We need a throwable two-wheeled reconnaissance robot for police entry teams. They throw it through a window or over a wall, then drive it by radio and watch live video before anyone goes in. The units are pool kit, shared between shifts, badly packed and rarely cleaned. Reckon on 30 m throws and 8 m falls onto concrete. It must drive off however it lands, cross carpet, door sills and debris, turn on the spot and back out again. Teams also lower it on a cord.

Mass target is 540 g. It has to fit a pouch 215 mm wide, 235 mm long and 130 mm high; anything flexible may fold. We need IP67, 0.4 m/s on a level floor at nominal voltage, and an hour's running at a mean 5 W. Design each wheel drive for a 0.35 N m load. The supply is 11.1 V nominal, to suit our test gear, and it charges without being opened, from our 13.5 V adapter with its 2.35 x 0.7 mm plug, 9.5 mm long. Our existing handset sends commands near 75 MHz and takes analogue video near 440 MHz; we want 25 m indoors and 80 m outside. The driver must see 6 m in a dark room. It stays dead in the pouch, and one quick action in gloves wakes it.

We'll build 1,000 a year. It's a premium product: reliability comes before cost, but don't spend where the user gains nothing. Customers' technicians should change wheels and batteries with hand tools and no soldering. We have lathes, mills, an electronics bench and assembly in house, and the trade's usual outside suppliers for moulded, cast, printed, cut, formed and plated work, gears and circuit boards.

## Design

## What a throw does to it

I work with 584 g, my estimate from the pieces. An 8 m fall brings 0.584 × 9.81 × 8 = 46 J. A 30 m throw at 45° lands at about 17 m/s, of which 12 m/s is downward, much like the fall. The rest tries to spin the wheels.

There are three landings to survive: on the treads, on one end, and on the hull between the wheels. The wheels must do most of the stopping.

## Tube, tail and motors

A sealed tube lies between the wheels, with a weighted tail behind to take the drive reaction.

| Choice | Taken | Alternative | Why it loses |
|---|---|---|---|
| Drive reaction | 58 g in the tail, 134 mm behind the axle: 76 N mm | The same 58 g inside the tube, 18 mm from the axle | 10 N mm |
| Motor place | Beside the axle, 9.5 mm off | On the axle | Leaves 10.5 mm beside each motor and 22 mm between them; the pack is 53 × 20 × 13 mm |
| Shell, 1 mm wall | Titanium, about 70 g | Steel, 123 g; aluminium, 42 g | Steel is too heavy. Aluminium saves 28 g but is a third less stiff and corrodes where paint is scraped off |
| Landing spin | Slipping clutch | Solid drive | At friction 0.5, one wheel's 0.75 kN at the ring's 38 mm radius is about 14 N m; the gearhead bears 0.25 N m at its output |

The tube is 38.1 mm across and 134 mm long. One machined chassis carries the motors, battery, camera and most of the boards. The shell closes the hull and, with the chassis, takes end blows from the caps.

## Wheels that stop the fall

Each tyre has a 76 mm ring on eight spokes, with eight hooked paddles reaching a 57 mm radius. The hooks point in the direction of forward rotation, so they come down over an edge ahead. From the paddle tips to the blister's corner there is about 31 mm of crush. If all of it is used, the mean force is 46 J / 0.031 m = 1.5 kN.

On end, the domed tyre stands about 11 mm beyond the shaft's stud, which gives a mean of 4.1 kN. I allow a 15 kN peak, an estimate to be tested. That load runs through the wheel mount, shaft shoulder, thrust washer and end cap into the hull, and bypasses the motor.

The tread's centre is only 6 mm outboard of the bush's middle, which keeps the tilting load on the bush small.

## Torque at each wheel

The gearhead gives 0.14 N m rated and 0.25 N m peak. Through 25:13 teeth, less a fifth in losses, the wheel gets 0.215 and 0.385 N m.

The clutch squeezes the output gear between two greased plates: 2 × 0.10 × 476 N × 4.2 mm = 0.40 N m. Set to just the 0.35 N m load, it would have nothing in hand. A shim sets the slip on each unit. The motor's current limit keeps driving within the gearhead's 0.25 N m. Driven backwards by a landing, the gearhead sees 0.40 × 13/25 = 0.21 N m.

At 87 rpm, on paddles bent to a 51 mm rolling radius, speed is 0.46 m/s. At the full 57 mm radius, rated torque pushes with 2 × 0.215 / 0.057 = 7.5 N, more than the robot's 5.7 N weight.

Reverse is the hard case, because the reaction lifts the tail. With the centre of mass an estimated 16.5 mm behind the axle, the weight holds 94 N mm. Climbing over a rigid paddle takes an estimated 72 to 93 N mm. The paddles are soft, and the controller ramps gently. Landed upside down, the same reaction is useful: it swings the tail over.

## Pieces and how they are made

At 1,000 a year, machined parts need no dear tooling, while the rubber shapes justify moulds.

| Piece | Material | Process and what it asks |
|---|---|---|
| Shell | Titanium grade 2 | Tube, turned and milled; flat seats under the M3 screws, whip boots and gland |
| Chassis | Aluminium 7075-T6 | Turned bar, milled; round inner corners |
| End caps | Aluminium 7075-T6 | Turned, milled, anodised |
| Motor clamps, battery holder | Aluminium 7075-T6 | Milled |
| Tyres | TPU, 80 Shore A | Injection moulded on their mounts; handed, so two moulds |
| Tyre mounts | Aluminium 7075-T6 | Turned, drilled, hexagon broached |
| Wheel shafts | Stainless 420 | Turned, milled, hardened, ground |
| Pinions, output gears | 42CrMo4 | Turned and hobbed |
| Clutch plates, thrust washers | Phosphor bronze | Laser-cut; plates broached |
| Tail | TPU, 60 Shore D | Injection moulded over its weight |
| Tail weight | Stainless 304 | Investment cast, with draft |
| Tail sleeves, charge gland, pin | Stainless 303 | Turned |
| Blister | Aluminium 6061-T6 | Milled |
| Window; lens | Polycarbonate | Moulded; die-cut |
| Camera bracket | PA12 | Printed |
| Whip ferrules; boots | Brass; EPDM | Turned; rubber moulded |
| Pads; boards | Foam; FR4 | Die-cut; etched and reflowed |

Bought parts include two 15 mm gearmotors, composite bushes, PTFE shaft seals, disc springs, the camera and a three-cell 450 mAh pack.

## Seeing, hearing and waking

The hull leans 20° nose-up on its tail. The camera tips 12° down against that lean, so it sees the floor from about 0.22 m ahead. Four infrared lamps sit in a blister on top, and a light sensor switches them off by day.

A metal tube blocks radio, so two flexible whips stand outside. A quarter wave is 1 m at 75 MHz and 170 mm at 440 MHz. The whips are 203 and 101 mm long, so each has a small board with a coil and capacitor to tune it.

A pull-out pin carries a magnet that holds the drives off. Its O-ring snaps into a groove and takes about 12 N to draw. A springy loop of the whips' coated wire rope pulls it: its 30 mm opening takes a gloved finger, which a 15 mm split ring's 12.4 mm would not. The loop narrows toward the pin's eye, and a crimped sleeve closes it. It reaches 53 mm from the axle, inside the paddles' 57 mm.

## Wires and water

All leads lie on the chassis and are plugged in before the shell goes on. None crosses a turning joint or ends on the shell. The blister connects through three sprung contacts.

Each end cap's 1.5 mm O-ring is squeezed by 0.3 mm. The shaft, whips, blister, charge port and every screw through the hull have their own seals. The charge gland stays in place, so the hull is shut while it charges.

## Building and opening it

1. Clamp the motors to the chassis; add the aerial boards, battery, main board, camera and radio board.
2. Fit the right cap, with its shaft and clutch already built.
3. Slide the shell on from the left until its notch takes the key; fit the left cap and the shell screws.
4. Add whips, gland, blister, tail, wheels and pin.

A wheel comes off with one 8 mm nut. For a battery, the left wheel, outside fittings and left cap come off, then the shell slides away. It is slow, but needs only hand tools.

## Check against the brief

| Target | Verdict |
|---|---|
| 540 g | Missed: about 584 g, 8% over, and the bigger pack and longer tube will add about 22 g. That makes 606 g, 66 g or 12% over, before the tail grows. Even an aluminium shell, at the longer tube's 147 mm, saves only 28 × 147/134 = 31 of the 66 g; will the buyer accept the excess? |
| Pouch 215 × 235 × 130 mm | Met as drawn: 193 × 209 × 114 mm, aerials folded. The longer tube makes it about 206 mm wide, to be checked once the pack is chosen |
| 8 m fall, 30 m throw | To be tested. The bush edge is the weak spot: an estimated 235 of 250 MPa in a 9 m fall, and 244 with the bigger pack. A blow on the hull between the wheels has no sum yet: how far the shell dents, 0.2 mm above the battery holder, is to be worked out |
| IP67 | To be tested, also with seals worn and dirty from pool use |
| 0.4 m/s | Estimated 0.46 m/s at 11.1 V; rolling radius to be tested |
| One hour at 5 W, 11.1 V | To be tested when new, and missed as the pack ages: 11.1 × 0.45 = 5.0 Wh is at best just enough with a new pack, with no margin for ageing. No bigger pack fits in the tube, so both must grow by about 13 mm: for an hour at 80% of its capacity, the pack needs 53 / 0.8 = 66 mm of length. That adds about 22 g: 8 in the pack, 7 in the shell, 7 in the chassis and holder. At 606 g the bush edge sees an estimated 235 × 606/584 = 244 of 250 MPa, and backing over rigid paddles takes up to 93 × 606/584 = 97 N mm against 94. So the tail must hold more too; its new weight or length, and what that does to the bush edge, are to be worked out |
| 0.35 N m a wheel | To be tested on each unit: the wheel gets up to 0.385 N m, and the shim sets the clutch to slip above that, at 0.40 N m. It is a short peak; the gearmotor's continuous rating gives about 0.2 N m. Will a short peak do for the buyer? |
| Drives off however it lands | To be tested: either way up, the motors should swing the tail over; on end is the doubtful case. Its mass, 16.5 mm off the axle, tips it off the dome's 8.75 mm rim; whether it then falls past the paddles must be calculated, and if not, the paddles' outboard edges cut back |
| Carpet, sills, debris | To be tested |
| Turning | Met: the wheels are driven separately, and at equal friction their grip, 5.0 N × 75 mm = 375 N mm, beats the tail's drag, 0.68 N × 138 mm = 94 N mm |
| Backing out | To be tested: 94 against up to 93 N mm on rigid paddles. With the bigger pack it is 94 against up to 97, so the tail must hold more |
| Lowering on a cord | Met: 5 mm eye on the tail; 5.7 N on its 2 × 3.1 × 4.5 mm section is 0.2 MPa, and the urethane bears about 40 |
| Handset, 25 m and 80 m | Bands matched; range to be tested |
| 6 m in the dark | To be tested |
| Adapter, charging closed | Plug met: 9.7 mm of depth for its 9.5 mm; the pull loop is turned up out of its way. Full charge not shown: 13.5 − 12.57 = 0.93 V is left for diode and charger, whose drops must be checked at the adapter's lowest voltage |
| One action in gloves | To be tested: the pull loop's 30 mm opening takes a gloved finger. It lies inside the wheels' outline, but whether it snags in a badly packed pouch is to be tried. With the pin in, the converter is off, but the blister stays on the battery: its lamps must be off too, and its drain measured |
| Hand-tool service | Met: one nut a wheel; the battery's leads unplug |
| 1,000 a year, premium cost | Processes suit the volume; not costed |

The model that follows doesn't have the bigger pack, the longer tube and the tail to match yet; release waits for them, for the sums and tests in the table and for the buyer's two answers.

design.py (build123d, millimetres) builds the pieces and their assembly, and ends with product, the parts list, where each made piece names the folder of its shop programs. Its other words: bodies: what moves as one, the first standing still; joins: how the copies of a body hold; joints: a tree, each at 0 in the pose drawn; holds_by: the pair that keeps a setting, or hand, or load; loose: taken away before the rest moves; flexible: thin and springy; couples: gears, screws, belts and cables; rolls: how it runs on the floor; cables: drawn only; order: each copy with the way it comes from, and how far; show: about six seconds of the product at work; along: threaded on before the wire is fixed; wobbles: wheels off centre; in_place: wound, tied or threaded where it sits; yearly: how many are made in a year; spec: the ratings, loads, sizes and flows of such a product; drives: what moves each axis. Part 1 of 3:

FILE: design.py
import math

from build123d import *


# Hull frame: X along the axle, Y toward the tail, Z toward the blister, origin in the middle of the axle.
PITCH = 20  # the hull leans back on its tail
AXLE_HEIGHT = 55.1
SPOKE_PHASE = 5
WIDTH = 193

# Shell
SHELL_OD, SHELL_WALL, SHELL_HALF = 38.1, 1, 67
SHELL_R = SHELL_OD / 2
BORE_R = SHELL_R - SHELL_WALL
LEAD_IN = 0.3
MOUTH_D, MOUTH_L, MOUTH_RAMP = 37, 2.1, 1.3  # a cap's O-ring passes the key's notch unsqueezed, then climbs a 19 degree ramp
PORT_X, PORT_D = -11, 9
SHELL_SCREW_X, SHELL_SCREW_ANGLES = 56.5, (-90, 30, 150)  # angles from the top toward the tail
SPOT_D, SPOT_R = 6, 18.8  # flat seats for the shell screws' seals
TAIL_SCREW_X, TAIL_ANGLE = 8.8, 98  # the screws point a little down, so that a straight driver passes under the bulb
WHIP_X, WHIP_ANGLE, BUSH_HOLE = 47, 28, 5
WHIP_SPOT_D, WHIP_SPOT_R, BUSH_HOLE_MOUTH = 8.6, 18.6, 5.4  # flat seats for the whips' boots
SOCKET_ANGLE, SOCKET_SPOT_D, SOCKET_SPOT_R = 45, 11, 18.55  # the charge port and the seat of its gland
BLISTER_PLUG, BLISTER_SLOT = (-9.5, -0.15), (8.4, 4)  # (x, y) of the contacts under the blister, and their slot
BLISTER_DOWEL_X, BLISTER_DOWEL_HOLE, BLISTER_DOWEL_OUT = 22.6, 1.8, 0.95  # two pins like the key place the blister on the shell
KEY_X, KEY_D, KEY_L, KEY_PLAY = 66, 1.5, 4, 0.05  # a pin in the right cap clocks the shell by a notch
CLEAR, CLOSE = {2: 2.4}, {2: 2.2, 2.5: 2.7, 3: 3.2, 6: 6.3}  # clearance holes, ISO 273 medium, and fine under sealing screws
SEAL_CORD, SEAL_SQUEEZE = {2: 0.5, 2.5: 0.6, 3: 0.7}, 0.2  # the O-rings under the sealing screws' heads
COUNTERBORE = 4.2  # for an M2 cap screw
THREAD_PITCH = {2: 0.4, 2.5: 0.45, 3: 0.5, 5: 0.8, 6: 0.5}  # M6 is fine

# Tyre, from its inboard face outward
TYRE_X, RING_R, RING_WALL, RING_WIDTH, RING_EDGE = 62.5, 38, 2.4, 25.5, 0.8
DOME_TOP, DOME_CROWN = WIDTH / 2 - TYRE_X, 0.8
RECESS_R = 8.75
SPOKES, SPOKE_TIP_W, WINDOW_APEX_R, WINDOW_FILLET = 8, 5, 13, 0.6
PADDLE_TIP_R, PADDLE_TIP_W, PADDLE_KNEE, PADDLE_BEND_R, PADDLE_REACH = 57, 12, 48, 7.6, 12.6
PADDLE_ROOT_T, PADDLE_KNEE_T, PADDLE_TIP_T, PADDLE_BLEND, PADDLE_INSET = 3.2, 2, 1.3, 2, 1
COLLAR_R, COLLAR_WALL, COLLAR_DEPTH = 19.9, 2.1, 9
BEAD_R, BEAD_TOP, WEB_DEPTH, WEB_WALL = (26, 33.2), 3.5, 7.5, 2
CUP_R, CUP_MOUTH_R, MOUNT_COVER = 14, 9.5, 2  # the rubber's grip on the mount
CORING_R, CORING_D, CORING_TOP = 17.5, 4, 29.5  # the spokes' roots are cored from inboard

# End cap, from its inner wall outward
CAP_X, CAP_WALL, CAP_FLANGE, CAP_SKIRT, CAP_NOSE = 65.5, 3.5, 2, 12, 11.2
CAP_SPIGOT_D, CAP_SKIRT_ID, CAP_NOSE_D = 36, 28.4, 16
SCALLOP_D, SCALLOP_R, SCALLOP_DEPTH = 18, 16, 6.5  # between the screws; they save weight and let the clutch's clip in
ORING_ID, ORING_CORD, GROOVE_D, GROOVE_W, GROOVE_AT = 33.5, 1.5, 33.7, 2, -3
CAP_SCREW, CAP_DOWEL, DOWEL_D, DOWEL_L = (3.3, 10.6), (7, 9.7), 2, 6  # (y, z) in the chassis' horns
DOWEL_OUT, DOWEL_PRESS, DOWEL_PLAY = 1.5, 0.02, 0.1  # tight in the chassis, free in a blind hole of the cap
BUSH_ID, BUSH_OD, BUSH_L, BUSH_FLANGE_D, BUSH_FLANGE_T, BUSH_PRESS = 8, 10, 9.5, 15, 1, 0.04  # ISO 3547, in H7; a 9 m fall on the wheels presses its edge with 235 of the 250 MPa that it bears
SEAL_OD, SEAL_W, SEAL_SEAT = 12, 2.4, CAP_NOSE + BUSH_FLANGE_T - BUSH_L

# Wheel shaft, clutch and gears
END_PLAY, PLATE_T, THRUST_D, THRUST_T = 0.15, 1, 16, 0.5
SHAFT_X = CAP_X - BUSH_FLANGE_T - END_PLAY  # inner end of the journal
JOURNAL_D, JOURNAL_L = 7.98, CAP_X + CAP_NOSE + THRUST_T + END_PLAY - SHAFT_X
JOURNAL_LEAD = (0.25, 0.8)  # radial and axial; it opens the seal's lip
SHOULDER_D, SHOULDER_T = 15, 1  # the wheel's seat
HEX_AT = JOURNAL_L + SHOULDER_T
MOUNT_X = SHAFT_X + HEX_AT
MOUNT_D, MOUNT_T, MOUNT_AF = 28, 3.5, 5.1  # stays elastic under the 15 kN of a landing on end
MOUNT_HOLE_D, MOUNT_HOLE_R = 2.5, 11.5
HEX_AF, HEX_BLANK_D, RELIEF_D, RELIEF_W, STUD_D, NUT_AF, NUT_H = 5.05, 6, 3.9, 1.5, 5, 8, 2.5
HEX_L = MOUNT_T - RELIEF_W
STUD_END = HEX_AT + MOUNT_T + NUT_H + 0.8  # 11.3 under the dome's top: the stroke of a landing on end
CLUTCH_D, COLLAR_T, ARBOR_D, ARBOR_AF, PLATE_PLAY = 10.5, 1, 5.95, 5, 0.1
# Two greased faces (lithium grease NLGI 2, friction 0.10) of 4.2 mean radius, under 476 N, slip at 0.40 N m.
DISC_OD, DISC_ID, DISC_T, DISC_FITTED = 12.5, 6.2, 0.7, 0.843  # DIN 2093 A 12.5, 1 free: 476 N
SHIM_ID, SHIM_OD, SHIM_T = 6.06, 12, 0.3  # DIN 988; its thickness is chosen at the slip test, for 397 to 595 N (friction 0.12 to 0.08)
CLIP_GROOVE_D, CLIP_OD, CLIP_T, CLIP_GROOVE_W, CLIP_LAND = 4, 9, 0.7, 0.75, 1.2  # DIN 6799
MODULE, GEAR_TEETH, PINION_TEETH, SHIFT, BACKLASH = 0.5, 25, 13, 0.4, 0.05
GEAR_W, GEAR_BORE, PINION_W, TOOTH_CHAMFER = 3.5, 6, 4.5, 0.5
SPRINGS_END = -COLLAR_T - SHIM_T - 2 * DISC_FITTED  # along the shaft, from SHAFT_X
GEAR_AT = SPRINGS_END - PLATE_T - GEAR_W
CLIP_AT = GEAR_AT - PLATE_T
ARBOR_END = CLIP_AT - CLIP_GROOVE_W - CLIP_LAND
PINION_X = SHAFT_X + GEAR_AT - (PINION_W - GEAR_W) / 2

# Gearmotor and its clamp
MOTOR_Y, MOTOR_X = MODULE * (GEAR_TEETH + PINION_TEETH) / 2, 53
MOTOR_D, GEARHEAD_L, CAN_L, MOTOR_TAG_Z = 15, 21, 19, 6
MOTOR_SHAFT_D, MOTOR_FLAT, MOTOR_SHAFT_L, PINION_PLAY = 3, 1.1, 8, 0.04
CLAMP_X, CLAMP_W, CLAMP_R, CLAMP_EAR_Y, CLAMP_EAR_T, CLAMP_HALF, CLAMP_STRAP_HALF, CLAMP_SCREW_Z = 33, 10, 17.85, 7, 2, 13.5, 8.8, 11

# Chassis
CHASSIS_R, CHASSIS_HALF, PILOT_R = 17.95, 53.3, 14.17
WEB_FRONT, WEB_BACK, RAIL_TOP, RAIL_Z, HORN_TOP = 0.3, 1.8, 6.5, 12.6, 9.2
HORN_X, HORN_Z, ARBOR_NOTCH_Z, CORNER_R = 54.5, 7.7, 4.5, 2.1  # the notch's round corners clear the arbor's end through all its end play
LEAD_WINDOWS, LEAD_WINDOW_Z = {"motors": (-33, -25, -1), "left aerial": (-33, -27.5, 1), "right aerial": (5.3, 9.9, 1)}, (11.5, 15.8)  # x from and to, and the rail
POST_D, POST_Z = 8, -1.5  # for the tail screws; the posts also stop the motors in a landing on end
SOCKET_BOSS_HALF, SOCKET_BOSS_Z, SOCKET_BOSS_CORNER = 4.5, 4.5, 2.5
SOCKET_D, SOCKET_HOLE, SOCKET_R, SOCKET_LEAD_HOLE, SOCKET_LEAD_R = 4.1, 4.2, (11.3, 17.6), 3, 4.5  # _R: from the axle
BOSS_D, BOSS_TOP = 5, -1.2
STANDOFFS = [(-49.5, 0), (-22, -10), (-22, 10)]
CAMERA_FEET = [(-16, 11.3), (-8, -10.4)]
BULKHEAD_T, BULKHEAD_HALF = 2, 12.9
WEB_WINDOWS, WEB_WINDOW_SIZE = (-24, 24), (14, 12)
PLUG_POCKET_W, PLUG_POCKET_Z, PLUG_POCKET_DEPTH = 7.6, 8.5, 1

# Charge gland, from the shell's seat outward
GLAND_D, GLAND_L, GLAND_THREAD_DEPTH = 6, 3.9, 4.9  # M6 x 0.5, and its hole in the chassis
GLAND_RELIEF_D, GLAND_RELIEF_W = 5.3, 1.1
GLAND_FLANGE_D, GLAND_FLANGE_T, GLAND_NECK_D, GLAND_NECK_L, GLAND_AF, GLAND_TOP = 10.6, 1.4, 7, 0.9, 8, 3.8
GLAND_RING, GLAND_GROOVE_D, GLAND_GROOVE_DEPTH = (6, 1), 9.1, 0.75
GLAND_BORE, GLAND_MOUTH = 4.3, 2.6  # for the socket, and for a 2.35 x 0.7 x 9.5 DC plug
PORT_SEAL, PORT_SEAL_FITTED = (2.5, 4, 2), 1.5  # bore, outside, length
GLAND_STEP = SOCKET_R[1] + PORT_SEAL_FITTED - SOCKET_SPOT_R
DUST_CAP_D, DUST_CAP_T, DUST_STEM_D, DUST_STEM_L, TETHER_RING_D, TETHER_W, TETHER_T, TETHER_REACH = 7, 1.6, 2.9, 2.5, 9.6, 2.5, 0.8, 7

# Battery, boards and camera
BATTERY_X, BATTERY_SIZE, PAD_T, PAD_FITTED = 24.4, (53, 13, 20), 1, 0.7
BATTERY_Y = WEB_FRONT - PAD_FITTED - BATTERY_SIZE[1] / 2
LINER_SIZE, LINER_T, LINER_FITTED, LINER_DX = (44, 11), 0.5, 0.35, 3.5
BULKHEAD_DX, HOLDER_Z = BATTERY_SIZE[0] / 2 + PAD_FITTED, BATTERY_SIZE[2] / 2 + LINER_FITTED  # inner faces, from the battery's middle
HOLDER_L, HOLDER_R, HOLDER_WALL, HOLDER_CORNER, HOLDER_NOTCH = 53.6, 17.85, 1.5, 1.5, (7, 4.5)  # the notch lets the pack's leads out
HOLDER_FOOT_L, HOLDER_FOOT_T, HOLDER_FOOT_Z = 30, 1.5, 17.2
HOLDER_SCREW_DX, HOLDER_SCREW_Z = 9.5, 14.6
BOARD_T, BOARD_HOLE, BOARD_CORNER = 1, 2.2, 1.5
MAIN_BOARD_X, MAIN_BOARD_HALF = (-52.6, -5.2), 14
RADIO_BOARD_X, RADIO_BOARD_HALF, STANDOFF_L, STANDOFF_STUD = (-52.6, -19), 13, 6, 4
BOARD_Y = BOSS_TOP - BOARD_T  # the main board's front
RADIO_Y = BOARD_Y - STANDOFF_L  # the radio board's back
PLUGS = {"charge": (-38.6, -8.5), "left motor": (-33.1, -8.5), "right motor": (-27.7, -8.5), "battery": (-15.2, -8.5), "camera": (-23.8, 0.6)}
PLUG_PITCH, PLUG_MOUTH, PLUG_WIRE_HEIGHT = 1.2, 2.1, 0.7  # JST ACH
STRIP_PITCH, STRIP_W, STRIP_PIN, STRIP_BAR, STRIP_SOCKET_L, STRIP_GRIP = 1.27, 2.1, 0.4, 1.5, 4.4, 3  # board-to-board pins and sockets
RADIO_PLUG, BLISTER_SOCKET_TOP = (-49.5, 8), 16
CONTACT_PITCH, CONTACT_PAD_D, CONTACT_PIN_D, CONTACT_BODY = 2, 1.7, 0.9, 2.2  # the blister's sprung contacts and their flat pads
AERIAL_PLUGS, AERIAL_WIRE_HEIGHT = {-1: (-33, 9), 1: (-27.6, 9)}, 1.4  # U.FL
CAMERA_SIDE, CAMERA_L, LENS_D, LENS_L, LENS_AT = 12, 9, 7, 3, (-14.9, 0.6)  # (y, z) of the lens' front
CAMERA_TILT = 12  # down, against the hull's lean: it sees the floor from 0.22 m on
BRACKET_Y, BRACKET_Z, BRACKET_WALL, BRACKET_PLAY, BRACKET_R, BRACKET_FOOT_H, BRACKET_SCREW_AT = (-15.65, -6.2), (-6.5, 9.8), 1.5, 0.15, 17.6, 3, 5.5
BRACKET_ARM_T, BRACKET_RAMP, CAMERA_THREAD_L = 3, (2.5, 1), 3.4
BRACKET_ARM_Y = BOARD_Y - BRACKET_FOOT_H - BRACKET_ARM_T  # the seat of the screws' heads
WINDOW_D, WINDOW_FRONT, WINDOW_BACK, WINDOW_FLANGE, WINDOW_CORNER, GLUE_LINE = 8.8, -18.1, -16.35, 11, 2, 0.05

# Aerial boards, square to the whips; places are (outboard, toward the tail) from a whip's axis
AERIAL_R, AERIAL_T, AERIAL_HALF, AERIAL_SPAN, AERIAL_NOTCH = 12.8, 1.2, 6.1, (-5.6, 8), (-3.6, -0.6)
AERIAL_SCREWS, AERIAL_SOCKET, AERIAL_BED_Z = [(-3.9, -3), (3.9, -3)], (-0.6, 5.3), 9
AERIAL_NUT_D, AERIAL_NUT_L, AERIAL_PILOT_D, AERIAL_HOLE, AERIAL_POCKET_D, AERIAL_POCKET_DEPTH = 5.1, 2.5, 3.5, 3.7, 6.5, 3.2

# Blister
BLISTER_HALF, BLISTER_Y, BLISTER_TOP = 22, (-5.7, 7.6), 24.4
FOOT_FRONT, FOOT_TOP, SLOPE_END, FOOT_END, FOOT_CORNER = -3.5, 21, 25.4, 28.5, 1.6
BLISTER_SCREW_X, BLISTER_SCREW_Y, BLISTER_SEAT = 24.2, 3.4, 20.3
LENS_SIZE, LENS_T, LENS_Z, LENS_CORNER = (42.4, 3.9), 1.5, 21.95, 1
LED_XS, LED_WINDOW_W, SENSOR_X, SENSOR_WINDOW_W, LIGHT_WINDOW_Z, LIGHT_WINDOW_H, LIGHT_WINDOW_R = (-16, -7, 2.5, 11.8), 6, 18, 2.6, 21.75, 2.6, 0.8
ROOM_HALF, ROOM_Y, ROOM_TOP, ROOM_CORNER, BOARD_SEAT_CORNER, LEDGE = 20.7, (-3.1, 5), 23.5, 1.3, 2, 0.8
BAFFLE_X, BAFFLE_T = 15.7, 0.8  # walls the light sensor off from the lamps
LED_BOARD_Z, LED_BOARD_T, LED_BOARD_PLAY = 20.1, 0.8, 0.2  # the lamps stand 1.6 over the sills and shine down to 12 degrees below level
GASKET_CORD, GASKET_GROOVE_W, GASKET_GROOVE_DEPTH, GASKET_GROOVE_CORNER, GASKET_BEND = 1.2, 1.6, 0.9, 0.5, 3
GASKET_CORNERS = [(20.1, -4.4), (22.4, -2.1), (27.2, -2.1), (27.2, 6.3)]  # the right half, round the room and the screw

# Activation pin
PIN_X, PIN_Z, PIN_HOLE, PIN_DEPTH, PIN_BOSS_W, PIN_BOSS_Y = 7.25, 21.7, 4, 6.8, 6.4, 0.1
VENT_D, VENT_Y = 1, 1.5  # lets air and water out from behind the pin
PIN_D, PIN_HEAD_D, PIN_HEAD_L, PIN_EYE_D, PIN_EYE_AT = 3.9, 5.4, 6.5, 2.8, 3.8
PIN_RING, PIN_GROOVE_D, PIN_GROOVE_W, PIN_GROOVE_AT, PIN_TIP_GAP = (2.5, 1), 2.5, 1.3, -3, 0.2
DETENT_D, DETENT_W = 4.3, 1.1  # the O-ring springs into this groove of the hole, and takes about 12 N to draw
MAGNET_D, MAGNET_L, MAGNET_HOLE = 3, 2, 3.1
PULL_LOOP_BORE, PULL_LOOP_NARROW_R, PULL_LOOP_PITCH = 30, 8, 12  # a drop: its wide end takes a gloved finger, its narrow end lies in the pin's eye
PULL_SLEEVE_D, PULL_SLEEVE_L = 3.2, 8

# Whips, along a radius of the shell; a bend is (radius, angle)
WHIP_D, WHIP_CORE, WHIP_FOOT_R, WHIP_COAT_R, SHORT_WHIP_R = 1.8, 1.2, 17, 21.5, 118
LONG_WHIP_R, LONG_WHIP_BENDS, LONG_WHIP_END, LONG_WHIP_LEAN = 38, ((80, 34.5), (440, 16)), 11, 20
TIP_D, TIP_L = 2.3, 9
FERRULE_STUD_D, FERRULE_STUD_L, FERRULE_RELIEF, FERRULE_SHOULDER_D, FERRULE_BARREL_D, FERRULE_BORE = 2.5, 3.7, (1.8, 1.1), 4.4, 3.2, 1.25
FERRULE_FLANGE_D, FERRULE_FLANGE_R, FERRULE_COAT_BORE, FERRULE_BELL_D, FERRULE_TOP_R = 6.6, (20.6, 21.4), 1.85, 2.7, 25.5
BUSH_HEAD_D, BUSH_NECK_D, BUSH_FOOT_R, BUSH_SQUEEZE = 7.8, 5.4, 16.6, 0.5
BOOT_ROWS = [(BUSH_HEAD_D, 22.4), (5.4, 24), (3.2, 29.5)]  # (diameter, r)

# Tail
SADDLE_HALF, SADDLE_Z, SADDLE_BACK, SADDLE_SQUEEZE = 13.5, 11, 22.5, 0.1
SLEEVE_D, SLEEVE_HOLE, SLEEVE_FLANGE_D, SLEEVE_FLANGE_T = 5.9, 6, 8.5, 0.8
TAIL_RING, TAIL_GLAND_D, TAIL_GLAND_DEPTH = (3, 0.8), 4.9, 0.65
BLADE_T, FLANGE_T = 3, 2
BLADE_ROWS = [(20.5, 8, -10.5, 7.5), (50, 3.6, -8, 8.5), (100, 2.6, -7, 8.8), (133, 2.6, -5.2, 10)]  # y, half width of the flanges, bottom, top
BULB_ROWS = [(111, 2, 3, 6, 0.8), (136, 12.5, -5.6, 12.4, 3), (149, 15, -4.4, 10, 3), (160, 13, 3, 6, 0.8)]  # y, half width, bottom, top, bevel
BULB_POCKET, BULB_POCKET_DEPTH = [(117, 4.5), (136, 7.4), (148, 5.2), (143, -0.2), (135, -0.6)], 0.7  # (y, z) corners
EYE_AT, EYE_R, EYE_D, EYE_T, EYE_FOOT = (150, 13.8), 5.6, 5, 4.5, 137
WEIGHT_ROWS = [(124, 5.4, -0.2, 8, 1.2), (136, 10.5, -4.3, 11.1, 2.2), (149, 13.1, -3.1, 8.7, 2.2), (157, 11.7, 2.3, 5.7, 0.8)]  # as the bulb's, under 1.3 of urethane
WEIGHT_AT, WEIGHT_PIN_D, WEIGHT_PIN_PITCH, WEIGHT_PIN_X = (141, 3), 3, 6, 8  # blind holes for the mould's pins, and their floors

UP = (Align.CENTER, Align.CENTER, Align.MIN)
DOWN = (Align.CENTER, Align.CENTER, Align.MAX)


def polar(r, degrees):
    return r * math.cos(math.radians(degrees)), r * math.sin(math.radians(degrees))


def radial(x, angle, r=0):
    """On the hull at x, r from the axle, angle from the top toward the tail; its Z points outward."""
    return Pos(x, 0, 0) * Rot(-angle, 0, 0) * Pos(0, 0, r)


def at_y(y):
    """Sketch plane across the hull's Y, with the hull's X and Z as its own; its normal points to the front."""
    return Plane.XZ.offset(-y)


def turned(points):
    """A solid of revolution about Z from (r, z) corners."""
    with BuildPart() as part:
        with BuildSketch(Plane.XZ):
            Polygon(*points, align=None)
        revolve(axis=Axis.Z)
    return part.part


def ring(bore, outside, length):
    with BuildPart() as part:
        Cylinder(outside / 2, length, align=UP)
        Cylinder(bore / 2, length, align=UP, mode=Mode.SUBTRACT)
    return part.part


# ---------------------------------------------------------------- hull


SHELL_SEATS = [radial(s * SHELL_SCREW_X, a, SPOT_R) for s in (-1, 1) for a in SHELL_SCREW_ANGLES]
TAIL_SEATS = [radial(s * TAIL_SCREW_X, TAIL_ANGLE, SPOT_R) for s in (-1, 1)]
SOCKET_SEAT = radial(0, SOCKET_ANGLE, SOCKET_SPOT_R)
WHIP_SEATS = [radial(s * WHIP_X, WHIP_ANGLE, WHIP_SPOT_R) for s in (-1, 1)]


def shell_holes():
    """(place, diameter) of every hole in the shell; each is drilled along its place's -Z."""
    top = lambda x, y: Pos(x, y, math.sqrt(SHELL_R**2 - y**2))
    return [
        (radial(PORT_X, -90, SHELL_R), PORT_D),
        *[(seat, CLOSE[3]) for seat in SHELL_SEATS + TAIL_SEATS],
        *[(seat, BUSH_HOLE) for seat in WHIP_SEATS],
        *[(top(s * BLISTER_SCREW_X, BLISTER_SCREW_Y), CLEAR[2]) for s in (-1, 1)],
        *[(top(s * BLISTER_DOWEL_X, 0), BLISTER_DOWEL_HOLE) for s in (-1, 1)],
        (SOCKET_SEAT, CLOSE[GLAND_D]),
    ]


def key_notch():
    """Sketch in (x, across): the notch in the shell's right end, with a flared mouth."""
    width = KEY_D + 2 * KEY_PLAY
    with BuildSketch() as notch:
        with Locations((SHELL_HALF, 0)):
            SlotCenterToCenter(2 * (SHELL_HALF - KEY_X + 0.1), width)
            Rectangle(width + 0.3, width + 0.3, rotation=45)
    return notch.sketch


def shell_bore():
    """(x, r) from the right end inward."""
    return [(SHELL_HALF, MOUTH_D / 2), (SHELL_HALF - MOUTH_L, MOUTH_D / 2), (SHELL_HALF - MOUTH_L - MOUTH_RAMP, BORE_R)]


def make_shell():
    notch, bore = key_notch(), shell_bore()
    with BuildPart() as shell:
        with BuildSketch():
            Polygon((-SHELL_HALF, SHELL_R), (SHELL_HALF, SHELL_R), *bore, *[(-x, r) for x, r in reversed(bore)], align=None)
        revolve(axis=Axis.X)
        for seats, d in ((SHELL_SEATS + TAIL_SEATS, SPOT_D), (WHIP_SEATS, WHIP_SPOT_D), ([SOCKET_SEAT], SOCKET_SPOT_D)):
            with Locations(*seats):
                Cylinder(d / 2, 1, align=UP, mode=Mode.SUBTRACT)
        for place, d in shell_holes():
            with Locations(place):
                Cylinder(d / 2, 6, mode=Mode.SUBTRACT)
        with Locations(*WHIP_SEATS):
            Cone(BUSH_HOLE / 2, BUSH_HOLE_MOUTH / 2, (BUSH_HOLE_MOUTH - BUSH_HOLE) / 2, align=DOWN, mode=Mode.SUBTRACT)
        with BuildSketch(Plane.XY.offset(SHELL_R)):
            with Locations(BLISTER_PLUG):
                SlotOverall(*BLISTER_SLOT)
        extrude(amount=-2 * SHELL_WALL, mode=Mode.SUBTRACT)
        extrude(at_y(SHELL_R) * notch, amount=2 * SHELL_WALL, dir=(0, -1, 0), mode=Mode.SUBTRACT)
    return shell.part


def make_window():
    """Bonded into the port from inside; its flange follows the bore."""
    with BuildPart() as window:
        with BuildSketch(at_y(WINDOW_BACK)):
            RectangleRounded(WINDOW_FLANGE, WINDOW_FLANGE, WINDOW_CORNER)
        extrude(amount=4)
        Cylinder(BORE_R - GLUE_LINE, 2 * WINDOW_FLANGE, rotation=(0, 90, 0), mode=Mode.INTERSECT)
        with BuildSketch(at_y(WINDOW_BACK)):
            Circle(WINDOW_D / 2)
        extrude(amount=WINDOW_BACK - WINDOW_FRONT)
    return window.part


def cap_outside():
    """(r, z) from the skirt's rim to the nose, without the O-ring's groove."""
    spigot, nose = CAP_SPIGOT_D / 2, CAP_NOSE_D / 2
    return [(spigot - 0.5, -CAP_SKIRT), (spigot, -CAP_SKIRT + 1), (spigot, CAP_WALL - CAP_FLANGE), (SHELL_R, CAP_WALL - CAP_FLANGE), (SHELL_R, CAP_WALL - 0.4),
            (SHELL_R - 0.4, CAP_WALL), (nose, CAP_WALL), (nose, CAP_NOSE - LEAD_IN), (nose - LEAD_IN, CAP_NOSE)]


def cap_inside():
    """(r, z) from the nose back to the skirt's rim: seal seat, bush seat, gear room."""
    seal, bush, skirt = SEAL_OD / 2, BUSH_OD / 2, CAP_SKIRT_ID / 2
    return [(seal + LEAD_IN, CAP_NOSE), (seal, CAP_NOSE - LEAD_IN), (seal, CAP_NOSE - SEAL_SEAT), (bush, CAP_NOSE - SEAL_SEAT),
            (bush, BUSH_FLANGE_T), (bush + BUSH_FLANGE_T, 0), (skirt, 0), (skirt, -CAP_SKIRT + 0.4), (skirt + 0.4, -CAP_SKIRT)]


CAP_SCREW_AT = [(s * CAP_SCREW[1], CAP_SCREW[0]) for s in (-1, 1)]  # in the cap's own X and Y
CAP_DOWEL_AT = (-CAP_DOWEL[1], CAP_DOWEL[0])


def cap_screw_ways():
    """Outward directions of the shell screws, in the cap's own frame."""
    return [(-math.cos(math.radians(a)), math.sin(math.radians(a)), 0) for a in SHELL_SCREW_ANGLES]


CAP_SCALLOPS = [(-x * SCALLOP_R, -y * SCALLOP_R) for x, y, _ in cap_screw_ways()]
CAP_KEY = Plane((0, SHELL_R - KEY_L, KEY_X - CAP_X), z_dir=(0, 1, 0))  # the floor of the key's hole


def make_end_cap():
    with BuildPart() as cap:
        with BuildSketch(Plane.XZ):
            Polygon(*cap_outside(), *cap_inside(), align=None)
            with Locations((GROOVE_D / 2, GROOVE_AT)):
                Rectangle(3, GROOVE_W, align=(Align.MIN, Align.CENTER), mode=Mode.SUBTRACT)
        revolve(axis=Axis.Z)
        with Locations(*[(*at, -CAP_SKIRT) for at in CAP_SCALLOPS]):
            Cylinder(SCALLOP_D / 2, SCALLOP_DEPTH, align=UP, mode=Mode.SUBTRACT)
        with Locations(*CAP_SCREW_AT):
            Cylinder(CLOSE[2.5] / 2, CAP_WALL, align=UP, mode=Mode.SUBTRACT)
        with Locations(CAP_DOWEL_AT):
            bore = (DOWEL_D + DOWEL_PLAY) / 2
            Cylinder(bore, DOWEL_OUT + 0.3, align=UP, mode=Mode.SUBTRACT)
            Cone(bore + LEAD_IN, bore, LEAD_IN, align=UP, mode=Mode.SUBTRACT)
        with Locations(CAP_KEY):
            Cylinder((KEY_D + KEY_PLAY) / 2, KEY_L, align=UP, mode=Mode.SUBTRACT)
        for way in cap_screw_ways():
            with Locations(Plane((0, 0, SHELL_SCREW_X - CAP_X), z_dir=way)):
                Cylinder(3 / 2, SHELL_R, align=UP, mode=Mode.SUBTRACT)
    return cap.part


def chassis_posts():
    """Sketch in (x, z): what stands on the back right out to the shell: the tail screws' posts and the charge socket's boss."""
    with BuildSketch() as posts:
        with Locations(*[(s * TAIL_SCREW_X, POST_Z) for s in (-1, 1)]):
            Circle(POST_D / 2)
        with Locations((0, SOCKET_BOSS_Z)):
            RectangleRounded(2 * SOCKET_BOSS_HALF, SHELL_R, SOCKET_BOSS_CORNER, align=(Align.CENTER, Align.MIN))
    return posts.sketch


def chassis_rooms():
    """Sketch in (x, z): what is milled out of the back down to the web; metal stays under the aerial boards."""
    posts, outer = chassis_posts(), CLAMP_X + CLAMP_W
    with BuildSketch() as rooms:
        Rectangle(2 * CLAMP_X, 2 * RAIL_Z)
        add(posts, mode=Mode.SUBTRACT)
        fillet([v for v in rooms.vertices() if abs(v.Y) > RAIL_Z - 0.1], CORNER_R)
        with Locations(*[(s * (outer + MOTOR_X) / 2, -RAIL_Z) for s in (-1, 1)]):
            RectangleRounded(MOTOR_X - outer, RAIL_Z + AERIAL_BED_Z, CORNER_R, align=(Align.CENTER, Align.MIN))
        with Locations(*[(s * MOTOR_X, 0) for s in (-1, 1)]):
            Rectangle(10, 2 * ARBOR_NOTCH_Z)
    return rooms.sketch


def chassis_openings():
    """Sketch in (x, z): what goes right through: room for the clutches, lightening windows, and closed windows that keep the leads off the shell."""
    with BuildSketch() as openings:
        for s in (-1, 1):
            with Locations((s * (HORN_X + 10), 0)):
                RectangleRounded(20, 2 * HORN_Z, CORNER_R)
            with Locations((s * (CHASSIS_HALF + 5), 0)):
                RectangleRounded(10, 2 * ARBOR_NOTCH_Z, CORNER_R)
        for start, end, rail in LEAD_WINDOWS.values():
            with Locations(((start + end) / 2, rail * sum(LEAD_WINDOW_Z) / 2)):
                RectangleRounded(end - start, LEAD_WINDOW_Z[1] - LEAD_WINDOW_Z[0], CORNER_R)
        with Locations(*[(x, 0) for x in WEB_WINDOWS]):
            RectangleRounded(*WEB_WINDOW_SIZE, 3)
    return openings.sketch


def chassis_front():
    """(y of the top, sketch in (x, z)) for what stands on the front of the web, highest first.
    The bulkheads take the battery's whole end faces in a landing on end, and back the shell against dents."""
    left, right = BATTERY_X - BULKHEAD_DX, BATTERY_X + BULKHEAD_DX
    with BuildSketch() as bulkheads:
        with Locations((left, 0)):
            Rectangle(BULKHEAD_T, 2 * BULKHEAD_HALF, align=(Align.MAX, Align.CENTER))
        with Locations((right, 0)):
            Rectangle(CHASSIS_HALF - right, 2 * BULKHEAD_HALF, align=(Align.MIN, Align.CENTER))
    with BuildSketch() as bosses:  # a camera foot's boss runs into its neighbour
        with Locations(STANDOFFS[2], CAMERA_FEET[0]):
            Circle(BOSS_D / 2)
        make_hull()
        with Locations(*STANDOFFS[:2], CAMERA_FEET[1]):
            Circle(BOSS_D / 2)
        with Locations(CAMERA_FEET[1]):
            Rectangle(left - CAMERA_FEET[1][0], BOSS_D, align=(Align.MIN, Align.CENTER))
        add(bulkheads.sketch)
        fillet(bosses.vertices().sort_by_distance((left - BULKHEAD_T, CAMERA_FEET[1][1] + BOSS_D / 2, 0))[0], CORNER_R)
    return [(-CHASSIS_R, bulkheads.sketch), (BOSS_TOP, bosses.sketch)]


def plug_pocket():
    """Sketch in (x, z): room in the front for the blister's socket."""
    with BuildSketch() as pocket:
        with Locations((BLISTER_PLUG[0], PLUG_POCKET_Z)):
            RectangleRounded(PLUG_POCKET_W, 12, CORNER_R, align=(Align.CENTER, Align.MIN))
    return pocket.sketch


def aerial(side, out=0, back=0, r=AERIAL_R):
    """By a whip's axis, on its board's seat."""
    return radial(side * (WHIP_X + out), WHIP_ANGLE, r) * Pos(0, back, 0)


AERIAL_SEAT_W = 2 * AERIAL_HALF + 1
CLAMP_SCREWS = [(s * (CLAMP_X + CLAMP_W / 2), t * CLAMP_SCREW_Z) for s in (-1, 1) for t in (-1, 1)]
HOLDER_SCREWS = [(BATTERY_X + s * HOLDER_SCREW_DX, t * HOLDER_SCREW_Z) for s in (-1, 1) for t in (-1, 1)]


def chassis_holes():
    """{group: (mouths, direction, diameter, depth)}; all but the dowel holes, the socket's seat and the way for its leads are tapped."""
    blister_z = math.sqrt(CHASSIS_R**2 - BLISTER_SCREW_Y**2)
    inward = lambda angle: tuple(radial(0, angle, -1).position)
    socket = lambda r: [tuple(radial(0, SOCKET_ANGLE, r).position)]
    return {
        "clamp": ([(x, RAIL_TOP, z) for x, z in CLAMP_SCREWS], (0, -1, 0), 2, RAIL_TOP - WEB_FRONT),
        "tail": ([tuple(radial(s * TAIL_SCREW_X, TAIL_ANGLE, CHASSIS_R).position) for s in (-1, 1)], inward(TAIL_ANGLE), 3, 8),
        "holder": ([(x, WEB_FRONT, z) for x, z in HOLDER_SCREWS], (0, 1, 0), 2, RAIL_TOP - WEB_FRONT),
        "standoff": ([(x, BOSS_TOP, z) for x, z in STANDOFFS], (0, 1, 0), 2, WEB_BACK - BOSS_TOP),
        "camera": ([(x, BOSS_TOP, z) for x, z in CAMERA_FEET], (0, 1, 0), 2, WEB_BACK - BOSS_TOP),
        "aerial": ([tuple(aerial(s, *at).position) for s in (-1, 1) for at in AERIAL_SCREWS], inward(WHIP_ANGLE), 2, 4.3),
        "blister": ([(s * BLISTER_SCREW_X, BLISTER_SCREW_Y, blister_z) for s in (-1, 1)], (0, 0, -1), 2, blister_z - RAIL_Z),
        "gland": (socket(CHASSIS_R), inward(SOCKET_ANGLE), GLAND_D, GLAND_THREAD_DEPTH),
        "socket": (socket(CHASSIS_R), inward(SOCKET_ANGLE), SOCKET_HOLE, CHASSIS_R - SOCKET_R[0]),
        "leads": (socket(SOCKET_R[0]), inward(SOCKET_ANGLE), SOCKET_LEAD_HOLE, SOCKET_R[0] - SOCKET_LEAD_R),
        **{f"cap {s}": ([(s * CAP_X, CAP_SCREW[0], t * CAP_SCREW[1]) for t in (-1, 1)], (-s, 0, 0), 2.5, 7.5) for s in (-1, 1)},
        **{f"dowel {s}": ([(s * CAP_X, CAP_DOWEL[0], s * CAP_DOWEL[1])], (-s, 0, 0), DOWEL_D - DOWEL_PRESS, DOWEL_L - DOWEL_OUT + 0.7) for s in (-1, 1)},
    }


def chassis_blank():
    """(x, r) of the turned blank's right half."""
    return [(CAP_X, PILOT_R - 0.6), (CAP_X - 0.6, PILOT_R), (CHASSIS_HALF, PILOT_R), (CHASSIS_HALF, CHASSIS_R - 0.5), (CHASSIS_HALF - 0.5, CHASSIS_R)]


def make_chassis():
    posts, rooms, openings, front, pocket = chassis_posts(), chassis_rooms(), chassis_openings(), chassis_front(), plug_pocket()
    with BuildPart() as chassis:
        with BuildSketch(at_y(RAIL_TOP)):
            Rectangle(2 * CAP_X, SHELL_OD)
        extrude(amount=RAIL_TOP - WEB_FRONT)
        with BuildSketch(at_y(HORN_TOP)):  # horns, which pilot in the caps
            Rectangle(2 * CAP_X, SHELL_OD)
            Rectangle(2 * HORN_X, SHELL_OD, mode=Mode.SUBTRACT)
        extrude(amount=HORN_TOP - RAIL_TOP)
        extrude(at_y(RAIL_TOP) * posts, amount=SHELL_R - RAIL_TOP, dir=(0, 1, 0))
        extrude(at_y(RAIL_TOP) * rooms, amount=RAIL_TOP - WEB_BACK, dir=(0, -1, 0), mode=Mode.SUBTRACT)
        extrude(at_y(HORN_TOP) * openings, amount=HORN_TOP, dir=(0, -1, 0), mode=Mode.SUBTRACT)
        with Locations(*[(s * (CLAMP_X + CLAMP_W / 2), MOTOR_Y, 0) for s in (-1, 1)]):  # cradles
            Cylinder(MOTOR_D / 2, CLAMP_W, rotation=(0, 90, 0), mode=Mode.SUBTRACT)
        with Locations(*[aerial(s) for s in (-1, 1)]):  # seats of the aerial boards, and room for their nuts
            Box(AERIAL_SEAT_W, SHELL_R, SHELL_R, align=UP, mode=Mode.SUBTRACT)
            Cylinder(AERIAL_POCKET_D / 2, AERIAL_POCKET_DEPTH, align=DOWN, mode=Mode.SUBTRACT)
        extrude(at_y(WEB_FRONT) * pocket, amount=PLUG_POCKET_DEPTH, dir=(0, 1, 0), mode=Mode.SUBTRACT)
        for top, sketch in front:
            extrude(at_y(WEB_FRONT) * sketch, amount=WEB_FRONT - top, dir=(0, -1, 0))
        with BuildSketch():  # the turned blank
            half = chassis_blank()
            Polygon((CAP_X, 0), *half, *[(-x, r) for x, r in reversed(half)], (-CAP_X, 0), align=None)
        revolve(axis=Axis.X, mode=Mode.INTERSECT)
        for mouths, way, d, depth in chassis_holes().values():
            with Locations(*[Plane(Vector(mouth) - Vector(way) * 0.4, z_dir=way) for mouth in mouths]):
                Cylinder(d / 2, depth + 0.4, align=UP, mode=Mode.SUBTRACT)
    return chassis.part


def gland_outside():
    """(r, z) from the foot to the top, without the thread's relief, the neck and the O-ring's groove."""
    shank, flange = GLAND_D / 2, GLAND_FLANGE_D / 2
    return [(shank - LEAD_IN, -GLAND_L), (shank, LEAD_IN - GLAND_L), (shank, 0), (flange, 0), (flange, GLAND_TOP)]


def make_charge_gland():
    """Screws through the shell into the chassis, at 0.6 N m. Its O-ring seals it to the shell, and its step presses a rubber ring on the socket's mouth: the hull stays shut while it charges."""
    bore, mouth = GLAND_BORE / 2, GLAND_MOUTH / 2
    with BuildPart() as gland:
        with BuildSketch(Plane.XZ):
            Polygon(*gland_outside(), (mouth + LEAD_IN, GLAND_TOP), (mouth, GLAND_TOP - LEAD_IN), (mouth, GLAND_STEP), (bore, GLAND_STEP), (bore, -GLAND_L), align=None)
            with Locations((GLAND_NECK_D / 2, GLAND_FLANGE_T)):  # for the dust cap's tether
                Rectangle(GLAND_NECK_D, GLAND_NECK_L, align=Align.MIN, mode=Mode.SUBTRACT)
            with Locations((GLAND_RELIEF_D / 2, 0)):
                Rectangle(GLAND_D, GLAND_RELIEF_W, align=(Align.MIN, Align.MAX), mode=Mode.SUBTRACT)
            with Locations((GLAND_D / 2, 0)):
                Rectangle((GLAND_GROOVE_D - GLAND_D) / 2, GLAND_GROOVE_DEPTH, align=Align.MIN, mode=Mode.SUBTRACT)
        revolve(axis=Axis.Z)
        with BuildSketch(Plane.XY.offset(GLAND_FLANGE_T + GLAND_NECK_L)):
            Circle(GLAND_FLANGE_D)
            RegularPolygon(GLAND_AF / 2, 6, major_radius=False, mode=Mode.SUBTRACT)
        extrude(amount=GLAND_TOP, mode=Mode.SUBTRACT)
    return gland.part


# ---------------------------------------------------------------- drive


CLAMP_SEAT = CLAMP_EAR_Y + CLAMP_EAR_T - MOTOR_Y  # floor of the counterbores


def clamp_outline():
    """The clamp's section about the motor's axis; its back, toward +Y, follows the shell, and the aerials' leads pass over its ears."""
    with BuildSketch() as outline:
        with Locations((0, CLAMP_EAR_Y - MOTOR_Y)):
            Rectangle(2 * CLAMP_HALF, CLAMP_EAR_T, align=(Align.CENTER, Align.MIN))
            Rectangle(2 * CLAMP_STRAP_HALF, MOTOR_D, align=(Align.CENTER, Align.MIN))
        fillet([v for v in outline.vertices() if math.dist((abs(v.X), v.Y), (CLAMP_STRAP_HALF, CLAMP_SEAT)) < 0.01], CORNER_R)
        with Locations((0, -MOTOR_Y)):
            Circle(CLAMP_R, mode=Mode.INTERSECT)
        Circle(MOTOR_D / 2, mode=Mode.SUBTRACT)
        Rectangle(MOTOR_D, MOTOR_D, align=(Align.CENTER, Align.MAX), mode=Mode.SUBTRACT)
    return outline.sketch


def make_motor_clamp():
    """Its ears stay 0.5 off the chassis, so that the screws, at 0.1 N m, squeeze the gearhead."""
    outline = clamp_outline()
    with BuildPart() as clamp:
        extrude(outline, amount=CLAMP_W)
        with Locations(*[Pos(s * CLAMP_SCREW_Z, CLAMP_SEAT, CLAMP_W / 2) * Rot(-90, 0, 0) for s in (-1, 1)]):
            Cylinder(CLEAR[2] / 2, MOTOR_D, mode=Mode.SUBTRACT)
            Cylinder(COUNTERBORE / 2, MOTOR_D, align=UP, mode=Mode.SUBTRACT)
    return clamp.part


def gear_radii(teeth, shift):
    """Root and tip radius."""
    return MODULE * (teeth / 2 + shift - 1.25), MODULE * (teeth / 2 + shift + 1)


def gear_outline(teeth, shift):
    """20 degree involute teeth, the first on +X."""
    angle = math.radians(20)
    base, (root, tip) = MODULE * teeth / 2 * math.cos(angle), gear_radii(teeth, shift)
    involute = lambda r: math.tan(math.acos(base / r)) - math.acos(base / r)
    thick = MODULE * (math.pi / 2 + 2 * shift * math.tan(angle)) - BACKLASH
    half = lambda r: math.degrees(thick / (MODULE * teeth) + math.tan(angle) - angle - involute(max(r, base)))
    flank = [base, (base + tip) / 2, tip]
    with BuildSketch() as outline:
        with BuildLine():
            for k in range(teeth):
                mid, step = 360 * k / teeth, 360 / teeth
                for s in (-1, 1):
                    Line(polar(root, mid + s * half(base)), polar(base, mid + s * half(base)))
                    ThreePointArc(*[polar(r, mid + s * half(r)) for r in flank])
                ThreePointArc(polar(tip, mid - half(tip)), polar(tip, mid), polar(tip, mid + half(tip)))
                ThreePointArc(polar(root, mid + half(base)), polar(root, mid + step / 2), polar(root, mid + step - half(base)))
        make_face()
    return outline.sketch


def toothed(teeth, shift, width):
    """The tips are chamfered, so that the teeth find each other when a cap goes on."""
    outline, foot = gear_outline(teeth, shift), gear_radii(teeth, shift)[1] - TOOTH_CHAMFER
    with BuildPart() as gear:
        extrude(outline, amount=width)
        with BuildSketch(Plane.XZ):
            Polygon((0, 0), (foot, 0), (foot + width / 2, width / 2), (foot, width), (0, width), align=None)
        revolve(axis=Axis.Z, mode=Mode.INTERSECT)
    return gear.part


def make_output_gear():
    """Rides loose on the shaft; it drives the clutch plates by its faces."""
    teeth = toothed(GEAR_TEETH, -SHIFT, GEAR_W)
    with BuildPart() as gear:
        add(teeth)
        Cylinder(GEAR_BORE / 2, GEAR_W, align=UP, mode=Mode.SUBTRACT)
    return gear.part


def flatted(d, flat, both=False):
    """A round with a flat toward +X, or with two."""
    with BuildSketch() as section:
        Circle(d / 2)
        with Locations(*[(s * (flat + d / 2), 0) for s in ((-1, 1) if both else (1,))]):
            Rectangle(d, d, mode=Mode.SUBTRACT)
    return section.sketch


def pinion_bore():
    return flatted(MOTOR_SHAFT_D + PINION_PLAY, MOTOR_FLAT + PINION_PLAY / 2)


def make_pinion():
    """The flat drives it and retaining compound holds it; the gearhead would not bear a press."""
    teeth, bore = toothed(PINION_TEETH, SHIFT, PINION_W), pinion_bore()
    with BuildPart() as pinion:
        add(teeth)
        extrude(bore, amount=PINION_W, mode=Mode.SUBTRACT)
    return pinion.part


def plate_bore():
    return flatted(ARBOR_D + PLATE_PLAY, (ARBOR_AF + PLATE_PLAY) / 2, both=True)


def make_clutch_plate():
    hole = plate_bore()
    with BuildPart() as plate:
        Cylinder(CLUTCH_D / 2, PLATE_T, align=UP)
        extrude(hole, amount=PLATE_T, mode=Mode.SUBTRACT)
    return plate.part


THRUST_BORE = BUSH_ID + 0.2


def make_thrust_washer():
    """Takes a landing on the dome from the shaft's shoulder into the cap's nose."""
    return ring(THRUST_BORE, THRUST_D, THRUST_T)


FLATS_END = SPRINGS_END + 0.3


def make_wheel_shaft():
    """Goes into the cap from outside; the clutch is then built on its arbor, against the end of the journal."""
    arbor, journal, shoulder, blank, stud = ARBOR_D / 2, JOURNAL_D / 2, SHOULDER_D / 2, HEX_BLANK_D / 2, STUD_D / 2
    relief = HEX_AT + HEX_L
    with BuildPart() as shaft:
        with BuildSketch(Plane.XZ):
            Polygon((0, ARBOR_END), (arbor - 0.2, ARBOR_END), (arbor, ARBOR_END + 0.2), (arbor, 0), (journal - JOURNAL_LEAD[0], 0), (journal, JOURNAL_LEAD[1]), (journal, JOURNAL_L),
                    (shoulder, JOURNAL_L), (shoulder, HEX_AT), (blank, HEX_AT), (blank, relief - 0.4), (blank - 0.4, relief),
                    (RELIEF_D / 2, relief), (RELIEF_D / 2, relief + RELIEF_W), (stud, relief + RELIEF_W), (stud, STUD_END - 0.5), (stud - 0.5, STUD_END), (0, STUD_END), align=None)
            with Locations((CLIP_GROOVE_D / 2, CLIP_AT)):
                Rectangle(2, CLIP_GROOVE_W, align=(Align.MIN, Align.MAX), mode=Mode.SUBTRACT)
        revolve(axis=Axis.Z)
        with BuildSketch(Plane.XY.offset(HEX_AT)):  # hexagon for the tyre mount
            Circle(JOURNAL_D)
            RegularPolygon(HEX_AF / 2, 6, major_radius=False, mode=Mode.SUBTRACT)
        extrude(amount=HEX_L, mode=Mode.SUBTRACT)
        with Locations(*[(s * (ARBOR_AF / 2 + 1), 0, FLATS_END) for s in (-1, 1)]):  # flats for the clutch plates
            Box(2, ARBOR_D, 10, align=DOWN, mode=Mode.SUBTRACT)
    return shaft.part


def mount_body():
    """The mount without its bore: the room that it takes in the tyre."""
    with BuildPart() as body:
        Cylinder(MOUNT_D / 2, MOUNT_T, align=UP)
        with PolarLocations(MOUNT_HOLE_R, SPOKES):  # the urethane locks through these
            Cylinder(MOUNT_HOLE_D / 2, MOUNT_T, align=UP, mode=Mode.SUBTRACT)
    return body.part


def make_tyre_mount():
    """The wheel nut, at 2 N m, clamps it on the shaft's shoulder."""
    body = mount_body()
    with BuildPart() as mount:
        add(body)
        with BuildSketch():
            RegularPolygon(MOUNT_AF / 2, 6, major_radius=False)
        extrude(amount=MOUNT_T, mode=Mode.SUBTRACT)
    return mount.part


# ---------------------------------------------------------------- tyres

MOUNT_AT = MOUNT_X - TYRE_X
RING_IN = RING_R - RING_WALL


def paddle_outline():
    """One paddle along +X, hooked toward +Y and blended into the ring."""
    root, knee = PADDLE_ROOT_T / 2, PADDLE_KNEE_T / 2
    back, inner_r = PADDLE_KNEE + PADDLE_BEND_R, PADDLE_BEND_R - PADDLE_TIP_T
    with BuildSketch() as outline:
        with BuildLine():
            Polyline((PADDLE_KNEE, knee), (RING_R - 1, root), (RING_R - 1, -root), (PADDLE_KNEE, -knee))
            RadiusArc((PADDLE_KNEE, -knee), (back, PADDLE_BEND_R - knee), -PADDLE_BEND_R)
            Polyline((back, PADDLE_BEND_R - knee), (back, PADDLE_REACH), (back - PADDLE_TIP_T, PADDLE_REACH), (back - PADDLE_TIP_T, inner_r + knee))
            RadiusArc((back - PADDLE_TIP_T, inner_r + knee), (PADDLE_KNEE, knee), inner_r)
        make_face()
        Circle(RING_R)
        fillet([v for v in outline.vertices() if abs(math.hypot(v.X, v.Y) - RING_R) < 0.01 and 0 < abs(v.Y) < PADDLE_ROOT_T and v.X > 0], PADDLE_BLEND)
        Circle(RING_R, mode=Mode.SUBTRACT)
    return outline.sketch

def crush_zones():
    """The eight pockets between the spokes, down to the web and the hub's cup."""
    collar, floor, cover = COLLAR_R + COLLAR_WALL, WEB_DEPTH + WEB_WALL, MOUNT_AT + MOUNT_T + MOUNT_COVER
    inner, outer, top = BEAD_R[0] + WEB_WALL, BEAD_R[1] - WEB_WALL, BEAD_TOP + WEB_WALL
    corner = 180 / SPOKES - math.degrees(SPOKE_TIP_W / 2 / RING_IN)
    with BuildSketch() as window:
        with BuildLine():
            Polyline(polar(RING_IN, -corner), (WINDOW_APEX_R, 0), polar(RING_IN, corner))
            ThreePointArc(polar(RING_IN, -corner), (RING_IN, 0), polar(RING_IN, corner))
        make_face()
        fillet(window.vertices(), WINDOW_FILLET)
    with BuildPart() as zones:
        with BuildSketch():
            with PolarLocations(0, SPOKES, start_angle=180 / SPOKES):
                add(window.sketch)
        extrude(amount=DOME_TOP + 1)
        with BuildSketch(Plane.XZ):
            Polygon((RING_R, floor), (RING_R, DOME_TOP + 2), (RECESS_R, DOME_TOP + 2), (RECESS_R, cover), (CUP_R + MOUNT_COVER + 0.5, cover), (collar, floor + 1.5), (collar, floor),
                    (inner, floor), (inner, top), (outer, top), (outer, floor), align=None)
        revolve(axis=Axis.Z, mode=Mode.INTERSECT)
    return zones.part


def tyre_body():
    """The right tyre on z = 0, solid where the mount lies; the spokes stand on X and Y, the paddles between them."""
    collar, recess = COLLAR_R + COLLAR_WALL, MOUNT_AT + MOUNT_T
    outline, zones = paddle_outline(), crush_zones()
    taper = ((RING_WIDTH - PADDLE_TIP_W) / 2 - PADDLE_INSET) / (PADDLE_TIP_R - RING_R)
    with BuildPart() as paddle:
        extrude(outline, amount=RING_WIDTH)
        with BuildSketch(Plane.XZ):
            first, last = RING_R - 0.6, PADDLE_TIP_R + 1
            side = lambda r: PADDLE_INSET + (r - RING_R) * taper
            Polygon((first, side(first)), (last, side(last)), (last, RING_WIDTH - side(last)), (first, RING_WIDTH - side(first)), align=None)
        revolve(axis=Axis.Z, mode=Mode.INTERSECT)
    with BuildPart() as tyre:
        with BuildSketch(Plane.XZ) as section:
            with BuildLine():
                Polyline((RECESS_R, DOME_TOP), (RECESS_R, recess), (0, recess), (0, MOUNT_AT), (CUP_MOUTH_R, MOUNT_AT), (CUP_MOUTH_R, MOUNT_AT - MOUNT_COVER),
                         (CUP_R, MOUNT_AT - MOUNT_COVER), (COLLAR_R, COLLAR_DEPTH), (COLLAR_R, 0), (collar, 0), (collar, WEB_DEPTH), (BEAD_R[0], WEB_DEPTH), (BEAD_R[0], BEAD_TOP),
                         (BEAD_R[1], BEAD_TOP), (BEAD_R[1], WEB_DEPTH), (RING_IN, WEB_DEPTH), (RING_IN, 0), (RING_R, 0), (RING_R, RING_WIDTH))
                SagittaArc((RECESS_R, DOME_TOP), (RING_R, RING_WIDTH), DOME_CROWN)
            make_face()
            fillet([v for v in section.vertices() if v.X < RING_R - 1 and (v.Y < WEB_DEPTH + 0.1 or v.Y > DOME_TOP - 0.1)], 0.7)
            fillet(section.vertices().group_by(Axis.X)[-1], RING_EDGE)
        revolve(axis=Axis.Z)
        add(zones, mode=Mode.SUBTRACT)
        with Locations((0, 0, COLLAR_DEPTH)), PolarLocations(CORING_R, SPOKES):
            Cone(CORING_D / 2, CORING_D / 2 - 0.3, CORING_TOP - COLLAR_DEPTH, align=UP, mode=Mode.SUBTRACT)
        with PolarLocations(0, SPOKES, start_angle=180 / SPOKES):
            add(paddle.part)
    return tyre.part


def make_right_tyre():
    """Urethane, 80 Shore A, moulded over its mount, whose seat is the origin."""
    body, mount = tyre_body(), mount_body()
    with BuildPart() as tyre:
        with Locations((0, 0, -MOUNT_AT)):
            add(body)
        add(mount, mode=Mode.SUBTRACT)
    return tyre.part


def make_left_tyre():
    right = make_right_tyre()
    with BuildPart() as tyre:
        add(mirror(right, Plane.XZ, mode=Mode.PRIVATE))
    return tyre.part


# ---------------------------------------------------------------- tail

WEIGHT = Pos(0, *WEIGHT_AT)  # the origin of the tail and of its weight
SADDLE = radial(0, TAIL_ANGLE)
WEIGHT_PINS = [Plane((s * WEIGHT_PIN_X, t * WEIGHT_PIN_PITCH / 2, 0), z_dir=(s, 0, 0)) for s in (-1, 1) for t in (-1, 1)]


def faceted(rows, narrower=0):
    """A loft through bevelled sections, ridged above and below for draft."""
    with BuildPart() as part:
        for y, half, bottom, top, bevel in rows:
            with BuildSketch(at_y(y)):
                half -= narrower
                side = [(0, bottom), (half - bevel, bottom + 0.3), (half, bottom + 1.4 * bevel), (half, top - 1.4 * bevel), (half - bevel, top - 0.3), (0, top)]
                Polygon(*side, *[(-x, z) for x, z in reversed(side[1:-1])], align=None)
        loft(ruled=True)
    return part.part


def make_tail_weight():
    """Fills the bulb: in reverse, the hull's weight moment alone must lift the robot over each paddle."""
    body = faceted(WEIGHT_ROWS)
    with BuildPart() as weight:
        with Locations(WEIGHT.inverse()):
            add(body)
        with Locations(*WEIGHT_PINS):
            Cylinder(WEIGHT_PIN_D / 2, 10, align=UP, mode=Mode.SUBTRACT)
    return weight.part


def tail_body():
    """In the hull's frame: saddle, I-section blade, faceted bulb and tether eye, before the weight and the holes."""
    outside, floors = faceted(BULB_ROWS), faceted(BULB_ROWS, BULB_POCKET_DEPTH)
    with BuildPart() as blade:
        for y, half, bottom, top in BLADE_ROWS:
            with BuildSketch(at_y(y)):
                web, edge = BLADE_T / 2, 0.15  # the flanges thin toward their edges, for draft
                side = [(0, bottom), (half, bottom + edge), (half, bottom + FLANGE_T - edge), (web, bottom + FLANGE_T), (web, top - FLANGE_T), (half, top - FLANGE_T + edge), (half, top - edge), (0, top)]
                Polygon(*side, *[(-x, z) for x, z in reversed(side[1:-1])], align=None)
        loft(ruled=True)
    with BuildPart() as pockets:
        with BuildSketch(Plane.YZ):
            Polygon(*BULB_POCKET, align=None)
            fillet(vertices(), 0.6)
        extrude(amount=20, both=True)
        add(floors, mode=Mode.SUBTRACT)
    with BuildPart() as tail:
        with BuildSketch(Plane.YZ.rotated((90 - TAIL_ANGLE, 0, 0))) as saddle:
            with Locations((SADDLE_BACK, 0)):
                Rectangle(10, 2 * SADDLE_Z, align=(Align.MAX, Align.CENTER))
            Circle(SHELL_R, mode=Mode.SUBTRACT)
            fillet(saddle.vertices().group_by(Axis.X)[-1], 0.7)
        extrude(amount=SADDLE_HALF, both=True)
        add([blade.part, outside])
        add(pockets.part, mode=Mode.SUBTRACT)
        with BuildSketch(Plane.YZ):
            with Locations(EYE_AT):
                Circle(EYE_R)
            (y, z), foot = EYE_AT, BULB_ROWS[-1][3] - 1
            rise = polar(EYE_R, 125)
            Polygon((EYE_FOOT, foot), (y + EYE_R, foot), (y + EYE_R, z), (y + rise[0], z + rise[1]), (EYE_FOOT, BULB_ROWS[1][3] - 0.7), align=None)
            with Locations(EYE_AT):
                Circle(EYE_D / 2, mode=Mode.SUBTRACT)
        extrude(amount=EYE_T / 2, both=True)
    return tail.part


def make_tail():
    """Urethane, 60 Shore D, moulded over its weight."""
    body, weight = tail_body(), faceted(WEIGHT_ROWS)
    with BuildPart() as tail:
        with Locations(WEIGHT.inverse()):
            add(body)
            add(weight, mode=Mode.SUBTRACT)
            with Locations(*TAIL_SEATS):
                Cylinder(SLEEVE_HOLE / 2, 2 * (SADDLE_BACK - SPOT_R), mode=Mode.SUBTRACT)
        with Locations(*WEIGHT_PINS):  # left by the pins that hold the weight in the mould
            Cylinder(WEIGHT_PIN_D / 2, 10, align=UP, mode=Mode.SUBTRACT)
    return tail.part


SLEEVE_L = SADDLE_BACK - SADDLE_SQUEEZE - SPOT_R + SLEEVE_FLANGE_T


def make_tail_sleeve():
    """Takes the screw's force, at 0.6 N m, past the urethane to the shell, and seals the hole there with the O-ring in its foot."""
    bore, body, flange, under = CLOSE[3] / 2, SLEEVE_D / 2, SLEEVE_FLANGE_D / 2, SLEEVE_L - SLEEVE_FLANGE_T
    return turned([(bore, TAIL_GLAND_DEPTH), (TAIL_GLAND_D / 2, TAIL_GLAND_DEPTH), (TAIL_GLAND_D / 2, 0), (body - 0.1, 0), (body, LEAD_IN), (body, under), (flange, under), (flange, SLEEVE_L), (bore, SLEEVE_L)])


# ---------------------------------------------------------------- blister and pin

LIGHT_WINDOWS = [*[(x, LED_WINDOW_W) for x in LED_XS], (SENSOR_X, SENSOR_WINDOW_W)]
